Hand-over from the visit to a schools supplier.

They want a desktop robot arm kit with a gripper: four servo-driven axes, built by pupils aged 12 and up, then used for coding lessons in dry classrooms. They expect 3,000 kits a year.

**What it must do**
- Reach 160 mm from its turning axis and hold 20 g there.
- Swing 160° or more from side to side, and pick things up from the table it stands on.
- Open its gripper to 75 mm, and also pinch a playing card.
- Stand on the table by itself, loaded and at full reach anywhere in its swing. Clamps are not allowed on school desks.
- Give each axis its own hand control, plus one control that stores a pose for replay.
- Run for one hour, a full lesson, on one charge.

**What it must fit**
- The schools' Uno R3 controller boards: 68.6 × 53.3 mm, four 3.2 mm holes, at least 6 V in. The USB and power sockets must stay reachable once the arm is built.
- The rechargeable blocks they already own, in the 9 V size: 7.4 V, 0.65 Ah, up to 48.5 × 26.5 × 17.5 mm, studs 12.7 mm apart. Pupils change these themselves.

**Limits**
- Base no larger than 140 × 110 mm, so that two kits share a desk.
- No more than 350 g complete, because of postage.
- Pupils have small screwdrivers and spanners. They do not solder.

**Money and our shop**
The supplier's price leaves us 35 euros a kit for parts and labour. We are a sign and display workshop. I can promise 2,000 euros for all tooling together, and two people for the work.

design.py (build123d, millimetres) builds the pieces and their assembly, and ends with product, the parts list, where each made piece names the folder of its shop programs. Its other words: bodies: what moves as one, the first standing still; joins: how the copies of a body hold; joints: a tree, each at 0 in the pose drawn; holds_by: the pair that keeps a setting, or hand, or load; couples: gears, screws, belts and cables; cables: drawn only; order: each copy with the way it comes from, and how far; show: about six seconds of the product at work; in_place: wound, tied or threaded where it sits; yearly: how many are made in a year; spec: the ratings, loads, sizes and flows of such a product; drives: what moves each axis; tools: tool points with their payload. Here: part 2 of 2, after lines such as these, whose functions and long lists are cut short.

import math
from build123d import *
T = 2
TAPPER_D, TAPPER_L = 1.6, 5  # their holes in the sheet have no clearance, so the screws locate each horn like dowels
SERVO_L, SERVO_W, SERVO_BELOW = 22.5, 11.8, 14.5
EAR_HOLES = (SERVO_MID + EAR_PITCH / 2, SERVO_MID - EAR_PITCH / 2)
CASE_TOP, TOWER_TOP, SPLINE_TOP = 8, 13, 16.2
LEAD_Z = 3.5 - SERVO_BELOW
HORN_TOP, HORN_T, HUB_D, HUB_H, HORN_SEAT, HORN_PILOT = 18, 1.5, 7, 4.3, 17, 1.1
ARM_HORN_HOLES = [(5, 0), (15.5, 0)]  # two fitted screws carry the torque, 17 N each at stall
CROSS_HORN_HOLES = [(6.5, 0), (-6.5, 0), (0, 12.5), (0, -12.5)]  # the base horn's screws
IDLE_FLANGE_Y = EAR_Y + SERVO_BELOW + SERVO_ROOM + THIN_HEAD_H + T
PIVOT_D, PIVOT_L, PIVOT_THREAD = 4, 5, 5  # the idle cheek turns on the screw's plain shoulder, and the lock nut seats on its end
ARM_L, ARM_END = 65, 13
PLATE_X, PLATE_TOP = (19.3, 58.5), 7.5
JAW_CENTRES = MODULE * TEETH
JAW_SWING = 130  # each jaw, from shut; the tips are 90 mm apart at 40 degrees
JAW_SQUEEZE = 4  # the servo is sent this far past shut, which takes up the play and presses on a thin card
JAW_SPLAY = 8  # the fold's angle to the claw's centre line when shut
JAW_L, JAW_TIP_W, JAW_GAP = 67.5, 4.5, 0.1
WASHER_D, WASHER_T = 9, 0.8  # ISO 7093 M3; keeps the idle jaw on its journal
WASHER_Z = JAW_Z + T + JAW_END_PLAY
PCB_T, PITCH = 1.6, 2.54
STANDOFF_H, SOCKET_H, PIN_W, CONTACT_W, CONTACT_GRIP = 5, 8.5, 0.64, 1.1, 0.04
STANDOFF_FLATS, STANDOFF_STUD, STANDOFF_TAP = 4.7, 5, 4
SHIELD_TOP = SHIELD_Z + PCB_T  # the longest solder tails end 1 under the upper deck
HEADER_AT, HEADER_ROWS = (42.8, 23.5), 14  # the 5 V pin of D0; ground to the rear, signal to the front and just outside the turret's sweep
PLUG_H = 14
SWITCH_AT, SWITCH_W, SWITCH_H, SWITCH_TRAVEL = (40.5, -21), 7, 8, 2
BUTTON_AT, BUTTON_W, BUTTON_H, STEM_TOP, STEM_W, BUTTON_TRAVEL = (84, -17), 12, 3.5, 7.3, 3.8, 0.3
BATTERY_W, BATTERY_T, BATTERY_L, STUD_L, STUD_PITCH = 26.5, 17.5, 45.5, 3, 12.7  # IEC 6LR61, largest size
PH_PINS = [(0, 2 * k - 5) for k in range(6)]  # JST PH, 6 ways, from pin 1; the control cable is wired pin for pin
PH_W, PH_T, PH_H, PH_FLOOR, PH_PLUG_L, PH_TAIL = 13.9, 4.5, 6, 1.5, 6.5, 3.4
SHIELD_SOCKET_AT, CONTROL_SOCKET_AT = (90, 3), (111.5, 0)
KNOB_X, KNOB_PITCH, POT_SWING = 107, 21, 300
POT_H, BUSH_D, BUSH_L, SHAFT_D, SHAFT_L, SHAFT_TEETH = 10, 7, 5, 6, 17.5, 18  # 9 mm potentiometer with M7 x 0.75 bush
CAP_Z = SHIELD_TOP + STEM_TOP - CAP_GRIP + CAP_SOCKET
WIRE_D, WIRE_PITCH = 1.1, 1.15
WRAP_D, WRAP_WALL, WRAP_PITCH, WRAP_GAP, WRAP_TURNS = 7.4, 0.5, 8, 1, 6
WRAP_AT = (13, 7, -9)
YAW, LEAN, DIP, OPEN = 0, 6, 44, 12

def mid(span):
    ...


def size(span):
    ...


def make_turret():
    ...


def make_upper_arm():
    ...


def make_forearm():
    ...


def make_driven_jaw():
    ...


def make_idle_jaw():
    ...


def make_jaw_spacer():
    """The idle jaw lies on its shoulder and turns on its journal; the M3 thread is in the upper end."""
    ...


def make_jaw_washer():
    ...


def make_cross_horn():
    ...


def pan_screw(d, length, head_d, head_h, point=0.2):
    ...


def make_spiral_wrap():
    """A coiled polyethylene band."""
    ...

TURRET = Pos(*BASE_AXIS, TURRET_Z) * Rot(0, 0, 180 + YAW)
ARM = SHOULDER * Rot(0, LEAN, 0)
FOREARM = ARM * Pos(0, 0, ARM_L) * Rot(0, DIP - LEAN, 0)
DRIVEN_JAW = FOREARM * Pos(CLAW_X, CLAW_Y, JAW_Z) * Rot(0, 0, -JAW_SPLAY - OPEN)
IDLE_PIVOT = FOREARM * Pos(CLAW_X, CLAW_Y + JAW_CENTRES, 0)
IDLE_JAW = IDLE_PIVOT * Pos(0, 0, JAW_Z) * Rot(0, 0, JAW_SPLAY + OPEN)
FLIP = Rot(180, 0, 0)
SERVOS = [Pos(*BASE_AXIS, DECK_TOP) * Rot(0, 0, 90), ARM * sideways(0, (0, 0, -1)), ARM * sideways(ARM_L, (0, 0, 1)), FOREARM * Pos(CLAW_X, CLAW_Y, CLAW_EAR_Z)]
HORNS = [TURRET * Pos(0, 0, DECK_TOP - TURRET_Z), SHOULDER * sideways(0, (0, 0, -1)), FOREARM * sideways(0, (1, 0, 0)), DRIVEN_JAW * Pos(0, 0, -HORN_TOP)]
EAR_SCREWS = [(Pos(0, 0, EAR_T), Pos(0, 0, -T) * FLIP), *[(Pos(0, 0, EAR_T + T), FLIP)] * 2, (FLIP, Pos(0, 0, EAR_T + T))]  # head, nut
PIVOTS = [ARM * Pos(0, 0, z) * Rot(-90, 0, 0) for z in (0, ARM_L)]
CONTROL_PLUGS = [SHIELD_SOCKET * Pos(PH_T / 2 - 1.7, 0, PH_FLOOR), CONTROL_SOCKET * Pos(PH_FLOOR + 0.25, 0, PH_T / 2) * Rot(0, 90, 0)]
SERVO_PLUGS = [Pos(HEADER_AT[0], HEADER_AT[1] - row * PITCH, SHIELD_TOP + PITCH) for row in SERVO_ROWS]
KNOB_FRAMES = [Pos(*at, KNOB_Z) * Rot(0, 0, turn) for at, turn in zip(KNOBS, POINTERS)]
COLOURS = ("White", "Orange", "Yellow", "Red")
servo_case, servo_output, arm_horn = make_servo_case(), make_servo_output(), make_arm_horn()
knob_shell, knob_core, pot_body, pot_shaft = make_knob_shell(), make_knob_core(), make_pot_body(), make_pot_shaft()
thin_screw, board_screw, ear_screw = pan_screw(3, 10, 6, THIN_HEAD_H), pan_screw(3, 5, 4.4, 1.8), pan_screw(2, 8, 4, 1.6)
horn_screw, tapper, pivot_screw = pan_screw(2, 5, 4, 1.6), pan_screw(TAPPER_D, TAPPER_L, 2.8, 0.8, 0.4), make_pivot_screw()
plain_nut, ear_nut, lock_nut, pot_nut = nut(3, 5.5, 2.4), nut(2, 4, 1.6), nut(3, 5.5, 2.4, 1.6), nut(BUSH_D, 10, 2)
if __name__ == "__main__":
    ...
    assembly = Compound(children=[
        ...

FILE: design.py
        KNOB_FRAMES[1] * knob_core,  # Orange knob core-1
        KNOB_FRAMES[2] * knob_core,  # Yellow knob core-1
        KNOB_FRAMES[3] * knob_core,  # Red knob core-1
        TURRET * make_turret(),  # Turret-1
        ARM * make_upper_arm(),  # Upper arm-1
        FOREARM * make_forearm(),  # Forearm-1
        DRIVEN_JAW * make_driven_jaw(),  # Driven jaw-1
        IDLE_JAW * make_idle_jaw(),  # Idle jaw-1
        *[at * servo_case for at in SERVOS],  # Servo case
        *[at * servo_output for at in HORNS],  # Servo output
        HORNS[0] * make_cross_horn(),  # Cross horn-1
        *[at * arm_horn for at in HORNS[1:]],  # Arm horn
        *[at * Pos(0, 0, HORN_SEAT) * horn_screw for at in HORNS],  # Horn screw
        *[TURRET * Pos(*at) * FLIP * tapper for at in CROSS_HORN_HOLES],  # Tapping screw
        *[at * Pos(x, y, HORN_TOP + T) * tapper for at in HORNS[1:] for x, y in ARM_HORN_HOLES],  # Tapping screw
        *[at * Pos(x, 0) * head * ear_screw for at, (head, _) in zip(SERVOS, EAR_SCREWS) for x in EAR_HOLES],  # Ear screw
        *[at * Pos(x, 0) * seat * Rot(0, 0, 90) * ear_nut for at, (_, seat) in zip(SERVOS, EAR_SCREWS) for x in EAR_HOLES],  # Ear nut
        *[at * Pos(0, 0, IDLE_FLANGE_Y - T) * FLIP * pivot_screw for at in PIVOTS],  # Pivot screw
        *[at * Pos(0, 0, IDLE_FLANGE_Y - T + PIVOT_L) * lock_nut for at in PIVOTS],  # Lock nut
        IDLE_PIVOT * Pos(0, 0, PLATE_TOP - T) * FLIP * lock_nut,  # Lock nut-3
        IDLE_PIVOT * Pos(0, 0, PLATE_TOP) * make_jaw_spacer(),  # Jaw spacer-1
        IDLE_PIVOT * Pos(0, 0, WASHER_Z) * make_jaw_washer(),  # Jaw washer-1
        IDLE_PIVOT * Pos(0, 0, WASHER_Z + WASHER_T) * pan_screw(3, 25, 5.6, 2.4),  # Jaw screw-1
        ARM * Pos(*WRAP_AT) * make_spiral_wrap(),  # Spiral wrap-1
    ])


def point(frame, *xyz):
    return list((frame * Pos(*xyz)).position)


def way(frame, *xyz):
    return list((frame * Pos(*xyz)).position - frame.position)


def copies(name, *numbers):
    return [f"{name}-{n}" for n in numbers]


def put(names, toward=(0, 0, 1), travel=20):
    return {"put": [names] if isinstance(names, str) else names, "from": list(toward), "travel": travel}


def made(folder, material, finish):
    return {"folder": folder, "material": material, "finish": finish}


def bought(name, finish, material, grams, **more):
    return {"bought": name, "finish": finish, "material": material, "grams": grams, **more}


def fastener(standard):
    return {"bought": standard, "finish": "nickel", "material": "cold-heading steel C10C"}


def thread(male, d, pitch, z0, z1):
    return [{"male": male, "d": d, "pitch": pitch, "from": [0, 0, z0], "to": [0, 0, z1]}]


def knob_turn(axis, degrees):
    """A knob's whole swing sets its axis through the whole range."""
    return round(degrees * POT_SWING / size(RANGES[axis]), 1)


def dialled(**angles):
    return {**angles, **{f"{axis} knob": knob_turn(axis, degrees) for axis, degrees in angles.items()}}


def lead(stations, plug):
    """The brown, red and orange wires of a servo's lead. A station is body, frame, point, heading, and the way across the lead."""
    wires = []
    for k, finish in ((1, "brown plastic"), (0, "red plastic"), (-1, "orange plastic")):
        through = [[body, point(frame, *(Vector(at) - Vector(across).normalized() * k * WIRE_PITCH)), way(frame, *heading)] for body, frame, at, heading, across in stations]
        wires.append({"d": WIRE_D, "finish": finish, "through": through + [["base", point(plug, k * PITCH, 0, PLUG_H), [0, 0, -1]]]})
    return wires


def outlet(body, servo):
    return body, servo, (SERVO_W / 2, 0, LEAD_Z), (1, 0, 0), (0, 1, 0)


def down_the_arm(lane):
    """Through the spiral wrap; lane counts forward from its middle."""
    x, y, z = WRAP_AT
    return [("upper arm", ARM, (x + lane, y, z + dz), (0, 0, -1), (0, 1, 0)) for dz in (WRAP_PITCH * WRAP_TURNS + 4, -4)]


def past_the_turret(lane):
    """Out of the wrap's foot, and round the base servo under the turret's floor."""
    return [("turret", TURRET, (WRAP_FOOT[0] + lane, WRAP_FOOT[1], WRAP_FOOT[2]), WRAP_OUT, (0, 1, 0.3)),
            ("base", FLOOR, (10, -7.5 - lane, 39), (1, -0.4, 0), (0, -0.5, 1))]


def to_the_plug(k):
    """Under the turret and past the plugs, then up outside the cheeks' sweep, over an arch and straight down into the plug. The detour is the slack for base and shoulder."""
    lane, arch_x, spring_z = k * WIRE_PITCH, HEADER_AT[0] + 1.5, SHIELD_TOP + PITCH + PLUG_H + 1.5
    arch = (SERVO_PLUGS[k].position.Y, SERVO_PLUGS[0].position.Y + 8 + lane)
    return [("base", FLOOR, (24, -5 + lane, 42), (1, 0.15, 0), (0, 0, 1)),
            ("base", FLOOR, (35.5 - lane, 7, 40.5), (0, 1, -0.1), (0, 0, 1)),
            ("base", FLOOR, (38.5, arch[1] - 1, 39), (1, 0.4, 0), (0, 0, 1)),
            ("base", FLOOR, (arch_x, arch[1], spring_z), (0, 0, 1), (-1, 0, 0)),
            ("base", FLOOR, (arch_x - 0.5, mid(arch), spring_z + size(arch) / 2), (0, -1, 0), (-1, 0, 0))]


FLOOR = Pos(0, 0, 0)
WRAP_FOOT, WRAP_OUT = (13.2, 10, -2.5), (0, 0.5, -1)
BASE_LEAD = [outlet("base", SERVOS[0]),
             ("base", FLOOR, (12, 26.5, 20.5), (-1, 0.4, 0.2), (-0.3, -0.5, 1)),
             ("base", FLOOR, (1.5, 23, 29.5), (-0.4, -0.8, 0.7), (0.3, 0.4, 1)),
             ("base", FLOOR, (2.5, 6, 34), (0.3, -1, 0.1), (0.3, 0, 1)),
             ("base", FLOOR, (9, -10, 36), (1, -0.4, 0.3), (0, 0, 1))]
SHOULDER_LEAD = [outlet("upper arm", SERVOS[1]),
                 ("upper arm", ARM, (5, 10.5, -15.5), (0.8, -0.3, -0.7), (0.3, 1, 0))]
ELBOW_LEAD = [outlet("upper arm", SERVOS[2]),
              ("upper arm", ARM, (6, 11, ARM_L + 11), (1, -0.3, 0), (0, 0, 1)),
              ("upper arm", ARM, (12, 8.5, ARM_L + 1), (0, -0.2, -1), (1, 0.6, 0))]
CLAW_LEAD = [outlet("forearm", SERVOS[3]),
             ("forearm", FOREARM, (56.8, -1.5, -9.5), (0, 0.9, -0.4), (-0.3, 0.4, 0.9)),
             ("forearm", FOREARM, (47, 6, -14), (-1, 0.4, -0.1), (0.3, 1, 0.3)),
             # a fold of slack under the plate pays out when the elbow straightens
             ("forearm", FOREARM, (34, 10.5, -12), (-1, 0.2, 0.2), (0, 1, 0)),
             ("forearm", FOREARM, (29.5, 11.5, -7.8), (0, 0, 1), (0, 1, 0)),
             ("forearm", FOREARM, (34, 13, -3.8), (1, 0.4, 0), (0, 1, 0)),
             ("forearm", FOREARM, (42, 16, -3.8), (1, 0.1, 0), (0, 1, 0)),
             ("forearm", FOREARM, (46, 16, 0), (0, 0, 1), (0, 1, 0)),
             ("forearm", FOREARM, (42, 16, 3.8), (-1, -0.2, 0), (0, 1, 0)),
             ("forearm", FOREARM, (23, 7, 0.5), (-0.8, 0, -0.5), (0, 1, 0))]
CONTROL_FOLD = [(95, 7.6, 1, 0, 1), (117, 7.6, 1, 0, 0.5), (120.3, 10.9, 0, 1, 0.5), (117, 14.2, -1, 0, 0.5), (112, 11.6, -1, -0.6, 0.3), (103, 8.7, -1, 0, 0), (100, 11.8, 0, 1, 0)]
LEADS = [
    *lead(BASE_LEAD + to_the_plug(0), SERVO_PLUGS[0]),
    *lead(SHOULDER_LEAD + past_the_turret(-1.2) + to_the_plug(1), SERVO_PLUGS[1]),
    *lead(ELBOW_LEAD + down_the_arm(-0.1) + past_the_turret(0) + to_the_plug(2), SERVO_PLUGS[2]),
    *lead(CLAW_LEAD + down_the_arm(1.2) + past_the_turret(1.2) + to_the_plug(3), SERVO_PLUGS[3]),
    {"d": WRAP_D, "finish": "black plastic", "through": [["upper arm", point(ARM, *WRAP_AT[:2], WRAP_AT[2] - 4.5), way(ARM, 0, 0, -1)], ["turret", point(TURRET, *WRAP_FOOT), way(TURRET, *WRAP_OUT)]]},
    # the control cable; its fold lets the upper deck be lifted to plug it in
    *[{"d": 1, "finish": f"{colour} plastic", "through": [["base", point(CONTROL_PLUGS[0], 0, y, PH_PLUG_L), [0, 0, -1]],
                                                           *[["base", [x, y + SHIELD_SOCKET_AT[1] * share, z], [dx, 0, dz]] for x, z, dx, dz, share in CONTROL_FOLD],
                                                           ["base", point(CONTROL_PLUGS[1], 0, y, PH_PLUG_L), [1, 0, 0]]]}
      for (_, y), colour in zip(PH_PINS, ("red", "black", "white", "orange", "yellow", "green"))],
]

BLACK = "black plastic"
SERVO = "9 g clutch gear micro servo, 4.8 to 6 V, 0.18 N m, with potentiometer encoder and driver, set to ramp each move over 0.4 s and keep to 100 degrees/s"
CONTROLLER = "Uno R3 controller board, ATmega328P, input limits 6 to 20 V"
HEADER = "pin header 3 x 14, 2.54 mm, 3 A"
POWER_SWITCH = "latching push switch 7 x 7, two poles, 30 V 0.1 A"
RECORD_SWITCH = "tactile switch 12 x 12 x 7.3, 12 V 50 mA"
CELL = "PP3 block battery, rechargeable lithium-ion with protection circuit, 7.4 V 0.65 Ah, 2.5 A peak"  # two cells, charged outside the robot
POT = "rotary potentiometer 9 mm, 10k linear, 300 degrees, T18 shaft"
KNOB = "push-on knob 15 x 17 with coloured cap and pointer, for a 6 mm T18 shaft"
UP, DOWN = (0, 0, 1), (0, 0, -1)
TO_HORNS, TO_PIVOTS = way(TURRET, 0, -1, 0), way(TURRET, 0, 1, 0)
ARM_AHEAD, CLAW_UP, CLAW_DOWN = way(ARM, 1, 0, 0), way(FOREARM, 0, 0, 1), way(FOREARM, 0, 0, -1)
AXES = ("base", "shoulder", "elbow", "claw")
ELBOW_FOLD = 90 + LEAN - DIP - 40  # until 40 degrees are left between the links
RANGES = {"base": [-90 - YAW, 90 - YAW], "shoulder": [-90 - LEAN, 90 - LEAN], "elbow": [ELBOW_FOLD - 180, ELBOW_FOLD], "claw": [-OPEN - JAW_SQUEEZE, JAW_SWING - OPEN]}
STRIPS, STACKING, CONTACTS = ([f"{name} {row}" for row in ("8-1", "8-2", "6-1", "10-1")] for name in ("Stacking header", "Stacking pins", "Controller contacts"))
SERVO_PINS = copies("Servo header pins", 1, 2, 3)
CONTROLLER_PARTS = ["Controller USB socket-1", "Controller headers and chips-1", "Controller reset button-1", *CONTACTS]
ON_TOP = ["Power switch-1", "Record switch-1", "Plus clip-1", "Minus clip-1"]

product = {
    "name": "Four-axis desktop servo robot arm kit with gripper",
    "yearly": 3000,
    "pieces": {
        "Lower deck": made("lower_deck", "acrylic", BLACK),
        "Upper deck": made("upper_deck", "acrylic", BLACK),
        "Turret": made("turret", "acrylic", BLACK),
        "Upper arm": made("upper_arm", "acrylic", BLACK),
        "Forearm": made("forearm", "acrylic", BLACK),
        "Driven jaw": made("driven_jaw", "acrylic", BLACK),
        "Idle jaw": made("idle_jaw", "acrylic", BLACK),
        "Jaw spacer": made("jaw_spacer", "aluminium 6061-T6", "black anodised"),
        "Expansion board": made("expansion_board", "FR4", BLACK),
        "Control board": made("control_board", "FR4", BLACK),
        "Servo case": bought(SERVO, "white plastic", "ABS", 9.5),
        "Servo output": bought(SERVO, "white plastic", "acetal (POM)", 0.5, threads=thread(False, 2, 0.4, SPLINE_TOP, SPLINE_TOP - 5)),
        "Arm horn": bought("micro servo horn, one arm, 20 teeth", "white plastic", "PA6", 0.3),
        "Cross horn": bought("micro servo horn, four arms, 20 teeth", "white plastic", "PA6", 0.5),
        "Controller": bought(CONTROLLER, "#173a63 plastic", "FR4", 12),
        "Controller USB socket": bought(CONTROLLER, "nickel", "steel DC01", 3.5),
        "Controller headers and chips": bought(CONTROLLER, BLACK, "PBT-GF30", 7.5),
        "Controller reset button": bought(CONTROLLER, "#8c1c1c plastic", "PBT-GF30", 0.3),
        **{f"Controller contacts {n}": bought(CONTROLLER, "nickel", "brass C260", 0.05 * n) for n in (6, 8, 10)},
        **{f"Stacking {part} {n}": bought(f"pin header 1 x {n}, 2.54 mm, 3 A", finish, material, grams * n)
           for part, finish, material, grams in (("header", BLACK, "PBT-GF30", 0.02), ("pins", "nickel", "brass C260", 0.04)) for n in (6, 8, 10)},
        "Servo header": bought(HEADER, BLACK, "PBT-GF30", 0.8),
        "Servo header pins": bought(HEADER, "nickel", "brass C260", 0.56),
        "Servo plug": bought("servo plug, 3 ways, 2.54 mm, 3 A", BLACK, "PA6", 0.5),
        "Power switch": bought(POWER_SWITCH, "white plastic", "PA6", 0.7),
        "Power plunger": bought(POWER_SWITCH, "#2f7fe0 plastic", "acetal (POM)", 0.1),
        "Record switch": bought(RECORD_SWITCH, BLACK, "PA6", 0.9),
        "Record plunger": bought(RECORD_SWITCH, "yellow plastic", "acetal (POM)", 0.2),
        "Plus clip": bought("9 V battery snap clip for boards, socket", "nickel", "steel DC01", 1.6),
        "Minus clip": bought("9 V battery snap clip for boards, stud", "nickel", "steel DC01", 1.6),
        "Battery": bought(CELL, "white paint", "steel DC01", 36),
        "Battery studs": bought(CELL, "nickel", "steel DC01", 1),
        "Upright socket": bought("JST B6B-PH-K socket, 6 ways, 2 A", "white plastic", "PA6", 0.4),
        "Side socket": bought("JST S6B-PH-K socket, 6 ways, 2 A", "white plastic", "PA6", 0.4),
        "Control plug": bought("JST PHR-6 plug, 6 ways, 2 A", "white plastic", "PA6", 0.4),
        "Potentiometer": bought(POT, "zinc", "zinc", 4.5, threads=thread(True, BUSH_D, 0.75, POT_H + BUSH_L, POT_H)),
        "Potentiometer shaft": bought(POT, "aluminium", "aluminium 6061-T6", 1.2),
        "Knob shell": bought(KNOB, BLACK, "ABS", 0.9),
        **{f"{colour} knob core": bought(KNOB, f"{colour.lower()} plastic", "ABS", 0.5) for colour in COLOURS},
        "Button cap": bought("round cap 11.5 for a 12 x 12 tactile switch", "yellow plastic", "ABS", 0.5),
        "Potentiometer nut": bought("thin panel nut M7 x 0.75", "zinc steel", "mild steel S235", 0.7, threads=thread(False, BUSH_D, 0.75, 0, 2)),
        "Jaw washer": bought("large washer ISO 7093 M3, 3.2 x 9 x 0.8", "nickel", "steel DC01", 0.35),
        "Standoff": bought("hexagon standoff M3 x 5, with a stud of 5", "brass", "brass C360", 0.8,
                           threads=thread(False, 3, 0.5, STANDOFF_H, STANDOFF_H - STANDOFF_TAP) + thread(True, 3, 0.5, 0, -STANDOFF_STUD)),
        "Standoff nut": fastener("ISO4032 M3"),
        "Board screw": bought("small-head cross recess screw M3 x 5", "nickel", "cold-heading steel C10C", 0.45, threads=thread(True, 3, 0.5, 0, -5)),
        "Wall screw": bought("thin-head cross recess screw M3 x 10", "nickel", "cold-heading steel C10C", 0.6, threads=thread(True, 3, 0.5, 0, -10)),
        "Wall nut": fastener("ISO4032 M3"),
        "Ear screw": fastener("ISO7045 M2x8"),
        "Ear nut": fastener("ISO4032 M2"),
        "Horn screw": fastener("ISO7045 M2x5"),
        "Tapping screw": bought("miniature pan-head tapping screw 1.6 x 5, head 2.8 x 0.8", "nickel", "cold-heading steel C10C", 0.1, threads=thread(True, TAPPER_D, -0.5, 0, -TAPPER_L)),
        "Pivot screw": bought("thin-head cross recess shoulder screw 4 x 5, thread M3 x 5", "nickel", "cold-heading steel C10C", 0.9,
                              threads=thread(True, 3, 0.5, -PIVOT_L, -PIVOT_L - PIVOT_THREAD)),
        "Jaw screw": fastener("ISO7045 M3x25"),
        "Lock nut": fastener("ISO10511 M3"),
        "Foot": bought("self-adhesive domed rubber foot 11 x 5", "clear", "rubber", 0.35),
        "Spiral wrap": bought("spiral cable wrap 6 mm", BLACK, "HDPE", 0.5, flexible=True),
    },
    "bodies": {
        "base": ["Lower deck-1"],
        "turret": ["Turret-1", "Cross horn-1", "Arm horn-1", *copies("Servo output", 1, 2), *copies("Horn screw", 1, 2), *copies("Tapping screw", *range(1, 7))],
        "upper arm": ["Upper arm-1", "Spiral wrap-1", *copies("Servo case", 2, 3), *copies("Ear screw", 3, 4, 5, 6), *copies("Ear nut", 3, 4, 5, 6), *copies("Pivot screw", 1, 2), *copies("Lock nut", 1, 2)],
        "forearm": ["Forearm-1", "Arm horn-2", "Servo output-3", "Horn screw-3", *copies("Tapping screw", 7, 8), "Servo case-4", *copies("Ear screw", 7, 8), *copies("Ear nut", 7, 8),
                    "Jaw spacer-1", "Jaw washer-1", "Jaw screw-1", "Lock nut-3"],
        "driven jaw": ["Driven jaw-1", "Arm horn-3", "Servo output-4", "Horn screw-4", *copies("Tapping screw", 9, 10)],
        "idle jaw": ["Idle jaw-1"],
        **{f"{axis} knob": [f"Knob shell-{k}", f"{colour} knob core-1", f"Potentiometer shaft-{k}"] for k, (axis, colour) in enumerate(zip(AXES, COLOURS), 1)},
        "record button": ["Button cap-1", "Record plunger-1"],
        "power button": ["Power plunger-1"],
    },
    "joins": [
        *[[name, "Lower deck-1", "glue"] for name in copies("Foot", 1, 2, 3, 4, 5)],
        *[[name, "Expansion board-1", "solder"] for name in STACKING + SERVO_PINS + ON_TOP + ["Upright socket-1"]],
        *[[pins, contacts, "press"] for pins, contacts in zip(STACKING, CONTACTS)],
        *[[name, pins, "press"] for name in copies("Servo plug", 1, 2, 3, 4) for pins in SERVO_PINS],
        *[[name, "Control board-1", "solder"] for name in copies("Potentiometer", 1, 2, 3, 4) + ["Side socket-1"]],
        *[[name, "Controller-1", "solder"] for name in CONTROLLER_PARTS],
        ["Battery studs-1", "Battery-1", "crimp"],
        ["Control plug-1", "Upright socket-1", "press"],
        ["Control plug-2", "Side socket-1", "press"],
        # The studs snap into the clips, and the plugs slide onto sprung contacts
        ["Plus clip-1", "Battery studs-1", "clamp"],
        ["Minus clip-1", "Battery studs-1", "clamp"],
        ["Button cap-1", "Record plunger-1", "press"],
        *[[f"{colour} knob core-1", f"{name}-{k}", "press"] for k, colour in enumerate(COLOURS, 1) for name in ("Knob shell", "Potentiometer shaft")],
    ],
    "joints": [
        {"name": "base", "type": "hinge", "on": "base", "moves": "turret", "at": point(TURRET, 0, 0, 0), "axis": UP, "range": RANGES["base"]},
        {"name": "shoulder", "type": "hinge", "on": "turret", "moves": "upper arm", "at": point(ARM, 0, 0, 0), "axis": TO_PIVOTS, "range": RANGES["shoulder"]},
        {"name": "elbow", "type": "hinge", "on": "upper arm", "moves": "forearm", "at": point(FOREARM, 0, 0, 0), "axis": TO_PIVOTS, "range": RANGES["elbow"]},
        {"name": "claw", "type": "hinge", "on": "forearm", "moves": "driven jaw", "at": point(DRIVEN_JAW, 0, 0, 0), "axis": CLAW_DOWN, "range": RANGES["claw"]},
        {"name": "idle jaw", "type": "hinge", "on": "forearm", "moves": "idle jaw", "at": point(IDLE_JAW, 0, 0, 0), "axis": CLAW_DOWN, "range": [OPEN - JAW_SWING, OPEN + JAW_SQUEEZE]},
        *[{"name": f"{axis} knob", "type": "hinge", "on": "base", "moves": f"{axis} knob", "at": point(at, 0, 0, 0), "axis": UP, "range": [knob_turn(axis, end) for end in RANGES[axis]],
           "holds_by": [f"Potentiometer shaft-{k}", f"Potentiometer-{k}"]} for k, (axis, at) in enumerate(zip(AXES, KNOB_FRAMES), 1)],
        # The record switch does not hold its plunger down but springs it back; only the power switch latches
        {"name": "record", "type": "slide", "on": "base", "moves": "record button", "at": [*BUTTON_AT, CAP_Z], "axis": DOWN, "range": [0, BUTTON_TRAVEL], "holds_by": ["Record plunger-1", "Record switch-1"]},
        {"name": "power", "type": "slide", "on": "base", "moves": "power button", "at": [*SWITCH_AT, SHIELD_TOP + SWITCH_H], "axis": DOWN, "range": [0, SWITCH_TRAVEL], "holds_by": ["Power plunger-1", "Power switch-1"]},
    ],
    "couples": [{"follows": "idle jaw", "drive": "claw", "ratio": -1, "between": ["Idle jaw-1", "Driven jaw-1"]}],
    "drives": [{"joint": axis, "by": [f"Servo case-{k}", f"Servo output-{k}"], "rated": 0.09, "peak": 0.18, "speed": 100, "brake": False} for k, axis in enumerate(AXES, 1)],
    "tools": [{"on": "Driven jaw-1", "at": point(DRIVEN_JAW * Rot(0, 0, JAW_SPLAY), JAW_L - 1, JAW_CENTRES / 2 - 1, T / 2), "payload_kg": 0.02}],
    # Rails. VBAT: the battery, 7.4 V (8.4 full, 6.5 empty), through its clips, a 2.6 A resettable fuse and two transistors back to back, which also block a reversed battery.
    # It gives 0.55 A in use; four stalled servos take 1.9 A, and 2.2 A from an empty battery.
    # The power switch carries only their gates' 0.1 mA, and cuts all drives.
    # VIN: VBAT through a diode, 7.1 V (6.1 empty), to the controller's own regulator, which needs 6 V and whose 5 V (50 mA) feeds the four potentiometers. USB and power jack feed the controller alone.
    # Servo rail: the expansion board's step-down converter, 5 V 3 A; four stalled servos draw 2.4 A.
    # Base, shoulder, elbow and claw servo: driver and encoder inside each; D4, D5, D6 and D7, each by its own lead (brown ground, red 5 V, orange pulses).
    # Potentiometers: A0 to A3, by the six wires of the control cable. Record button: D3, on the expansion board. No brakes, fans or stop button.
    "cables": LEADS,
    "order": [
        {"put": ["Lower deck-1"]},
        put(copies("Standoff", 1, 2, 3, 4)),
        put(copies("Standoff nut", 1, 2, 3, 4), DOWN),
        put(copies("Foot", 1, 2, 3, 4, 5), DOWN),
        put(["Controller-1", *CONTROLLER_PARTS]),
        put(copies("Board screw", 1, 2, 3, 4)),
        {"group": "expansion board", "steps": [
            {"put": ["Expansion board-1"]},
            put(STRIPS + STACKING + ["Upright socket-1"], DOWN),
            put(["Servo header-1", *SERVO_PINS]),
            put(["Power switch-1", "Power plunger-1"]),
            put(["Record switch-1", "Record plunger-1"]),
            put(["Plus clip-1", "Minus clip-1"]),
            put("Control plug-1", DOWN)]},
        put("@expansion board"),
        {"group": "control board", "steps": [
            {"put": ["Control board-1"]},
            *[put([f"Potentiometer-{k}", f"Potentiometer shaft-{k}"]) for k in (1, 2, 3, 4)],
            put("Side socket-1", DOWN),
            put("Control plug-2", (-1, 0, 0))]},
        {"group": "upper deck", "steps": [
            {"put": ["Upper deck-1"]},
            put("@control board", DOWN, 50),
            put(copies("Potentiometer nut", 1, 2, 3, 4)),
            put(["Servo case-1", "Servo output-1"], UP, 30),
            put(copies("Ear screw", 1, 2)),
            put(copies("Ear nut", 1, 2), DOWN, 30),
            put("Wall nut-1", (-1, 0, 0)),
            put(copies("Wall nut", 2, 3), (0, -1, 0)),
            put(copies("Wall nut", 4, 5), (0, 1, 0))]},
        put("@upper deck", UP, 45),
        put(copies("Wall screw", 1, 2, 3, 4, 5), DOWN),
        # Each servo is run to mid-travel before its horn goes on, and the claw's to shut.
        {"group": "turret", "steps": [
            {"put": ["Turret-1"]},
            put("Cross horn-1", UP, 40),
            put(copies("Tapping screw", 1, 2, 3, 4), DOWN)]},
        put("@turret"),
        put("Horn screw-1", UP, 40),
        put("Upper arm-1", UP, 35),
        # Each pivot goes in before its servo, so that a driver reaches its head through the other cheek.
        {"put": ["Pivot screw-1"], "path": [way(ARM, 0, -11, 0), way(ARM, 20, 0, 0)]},
        put("Lock nut-1", TO_PIVOTS),
        {"group": "shoulder servo", "steps": [{"put": ["Servo case-2", "Servo output-2"]}, put("Arm horn-1", TO_HORNS)]},
        put("@shoulder servo", ARM_AHEAD, 30),
        put("Ear screw-4", TO_HORNS, 30),
        {"put": ["Ear nut-4"], "path": [way(ARM, 0, 5, 0), way(ARM, 20, 0, 0)]},
        put(copies("Tapping screw", 5, 6), TO_HORNS),
        put("Horn screw-2", TO_HORNS),
        {"put": ["Ear screw-3"], "path": [way(ARM, 0, -8.5, 0), way(ARM, 20, 0, 0)]},
        {"put": ["Ear nut-3"], "path": [way(ARM, 0, 5, 0), way(ARM, 20, 0, 0)]},
        {"group": "forearm", "steps": [
            {"put": ["Forearm-1"]},
            put(["Servo case-4", "Servo output-4"], CLAW_DOWN, 30),
            put(copies("Ear screw", 7, 8), CLAW_DOWN, 30),
            put(copies("Ear nut", 7, 8), CLAW_UP)]},
        put("@forearm", ARM_AHEAD, 40),
        {"put": ["Pivot screw-2"], "path": [way(ARM, 0, -11, 0), way(ARM, 0, 0, 30)]},
        put("Lock nut-2", TO_PIVOTS),
        {"group": "elbow servo", "steps": [{"put": ["Servo case-3", "Servo output-3"]}, put("Arm horn-2", TO_HORNS)]},
        # The forearm is held in line with the upper arm while this servo slides in and its horn is screwed on, and is swung down for the upper ear screw.
        put("@elbow servo", ARM_AHEAD, 30),
        put("Ear screw-6", TO_HORNS, 30),
        {"put": ["Ear nut-6"], "path": [way(ARM, 0, 5, 0), way(ARM, 12, 0, 0)]},
        put(copies("Tapping screw", 7, 8), TO_HORNS),
        put("Horn screw-3", TO_HORNS),
        put("Ear screw-5", TO_HORNS, 30),
        {"put": ["Ear nut-5"], "path": [way(ARM, 0, 5, 0), way(ARM, 12, 0, 0)]},
        {"group": "driven jaw", "steps": [
            {"put": ["Driven jaw-1"]},
            {"put": ["Arm horn-3"], "path": [way(DRIVEN_JAW, 0, 0, -2), way(DRIVEN_JAW, -30, 0, 0)]},
            put(copies("Tapping screw", 9, 10), CLAW_UP)]},
        put("@driven jaw", CLAW_UP, 25),
        put("Horn screw-4", CLAW_UP),
        {"group": "idle jaw", "steps": [
            {"put": ["Jaw spacer-1"]},
            put("Idle jaw-1", CLAW_UP),
            put("Jaw washer-1", CLAW_UP),
            put("Jaw screw-1", CLAW_UP, 35)]},
        put("@idle jaw", CLAW_UP, 30),
        put("Lock nut-3", CLAW_DOWN, 15),
        {"put": ["Spiral wrap-1"], "in_place": "wound"},
        *[put(name) for name in copies("Servo plug", 1, 2, 3, 4)],
        *[put([f"Knob shell-{k}", f"{colour} knob core-1"]) for k, colour in enumerate(COLOURS, 1)],
        put("Button cap-1"),
        {"put": ["Battery-1", "Battery studs-1"], "path": [[0, -STUD_L, 0], [0, 0, 30]]},
    ],
    "show": [
        {"move": {"power": SWITCH_TRAVEL}, "seconds": 0.3},
        {"move": dialled(base=45, elbow=-15, claw=30), "seconds": 1},
        {"move": dialled(shoulder=38), "seconds": 0.8},
        {"move": {**dialled(claw=-6), "record": BUTTON_TRAVEL}, "seconds": 0.8},
        {"move": {**dialled(shoulder=-15, elbow=-55), "record": 0}, "seconds": 1},
        {"move": dialled(base=-60), "seconds": 2},
        {"move": dialled(shoulder=38, elbow=-15), "seconds": 1},
        {"move": dialled(claw=30), "seconds": 0.8},
        {"move": dialled(base=0, shoulder=0, elbow=0, claw=0), "seconds": 1.2},
    ],
    "spec": {"grams": 300, "volts": 7.4, "watts": 4, "run_hours": 1},
}
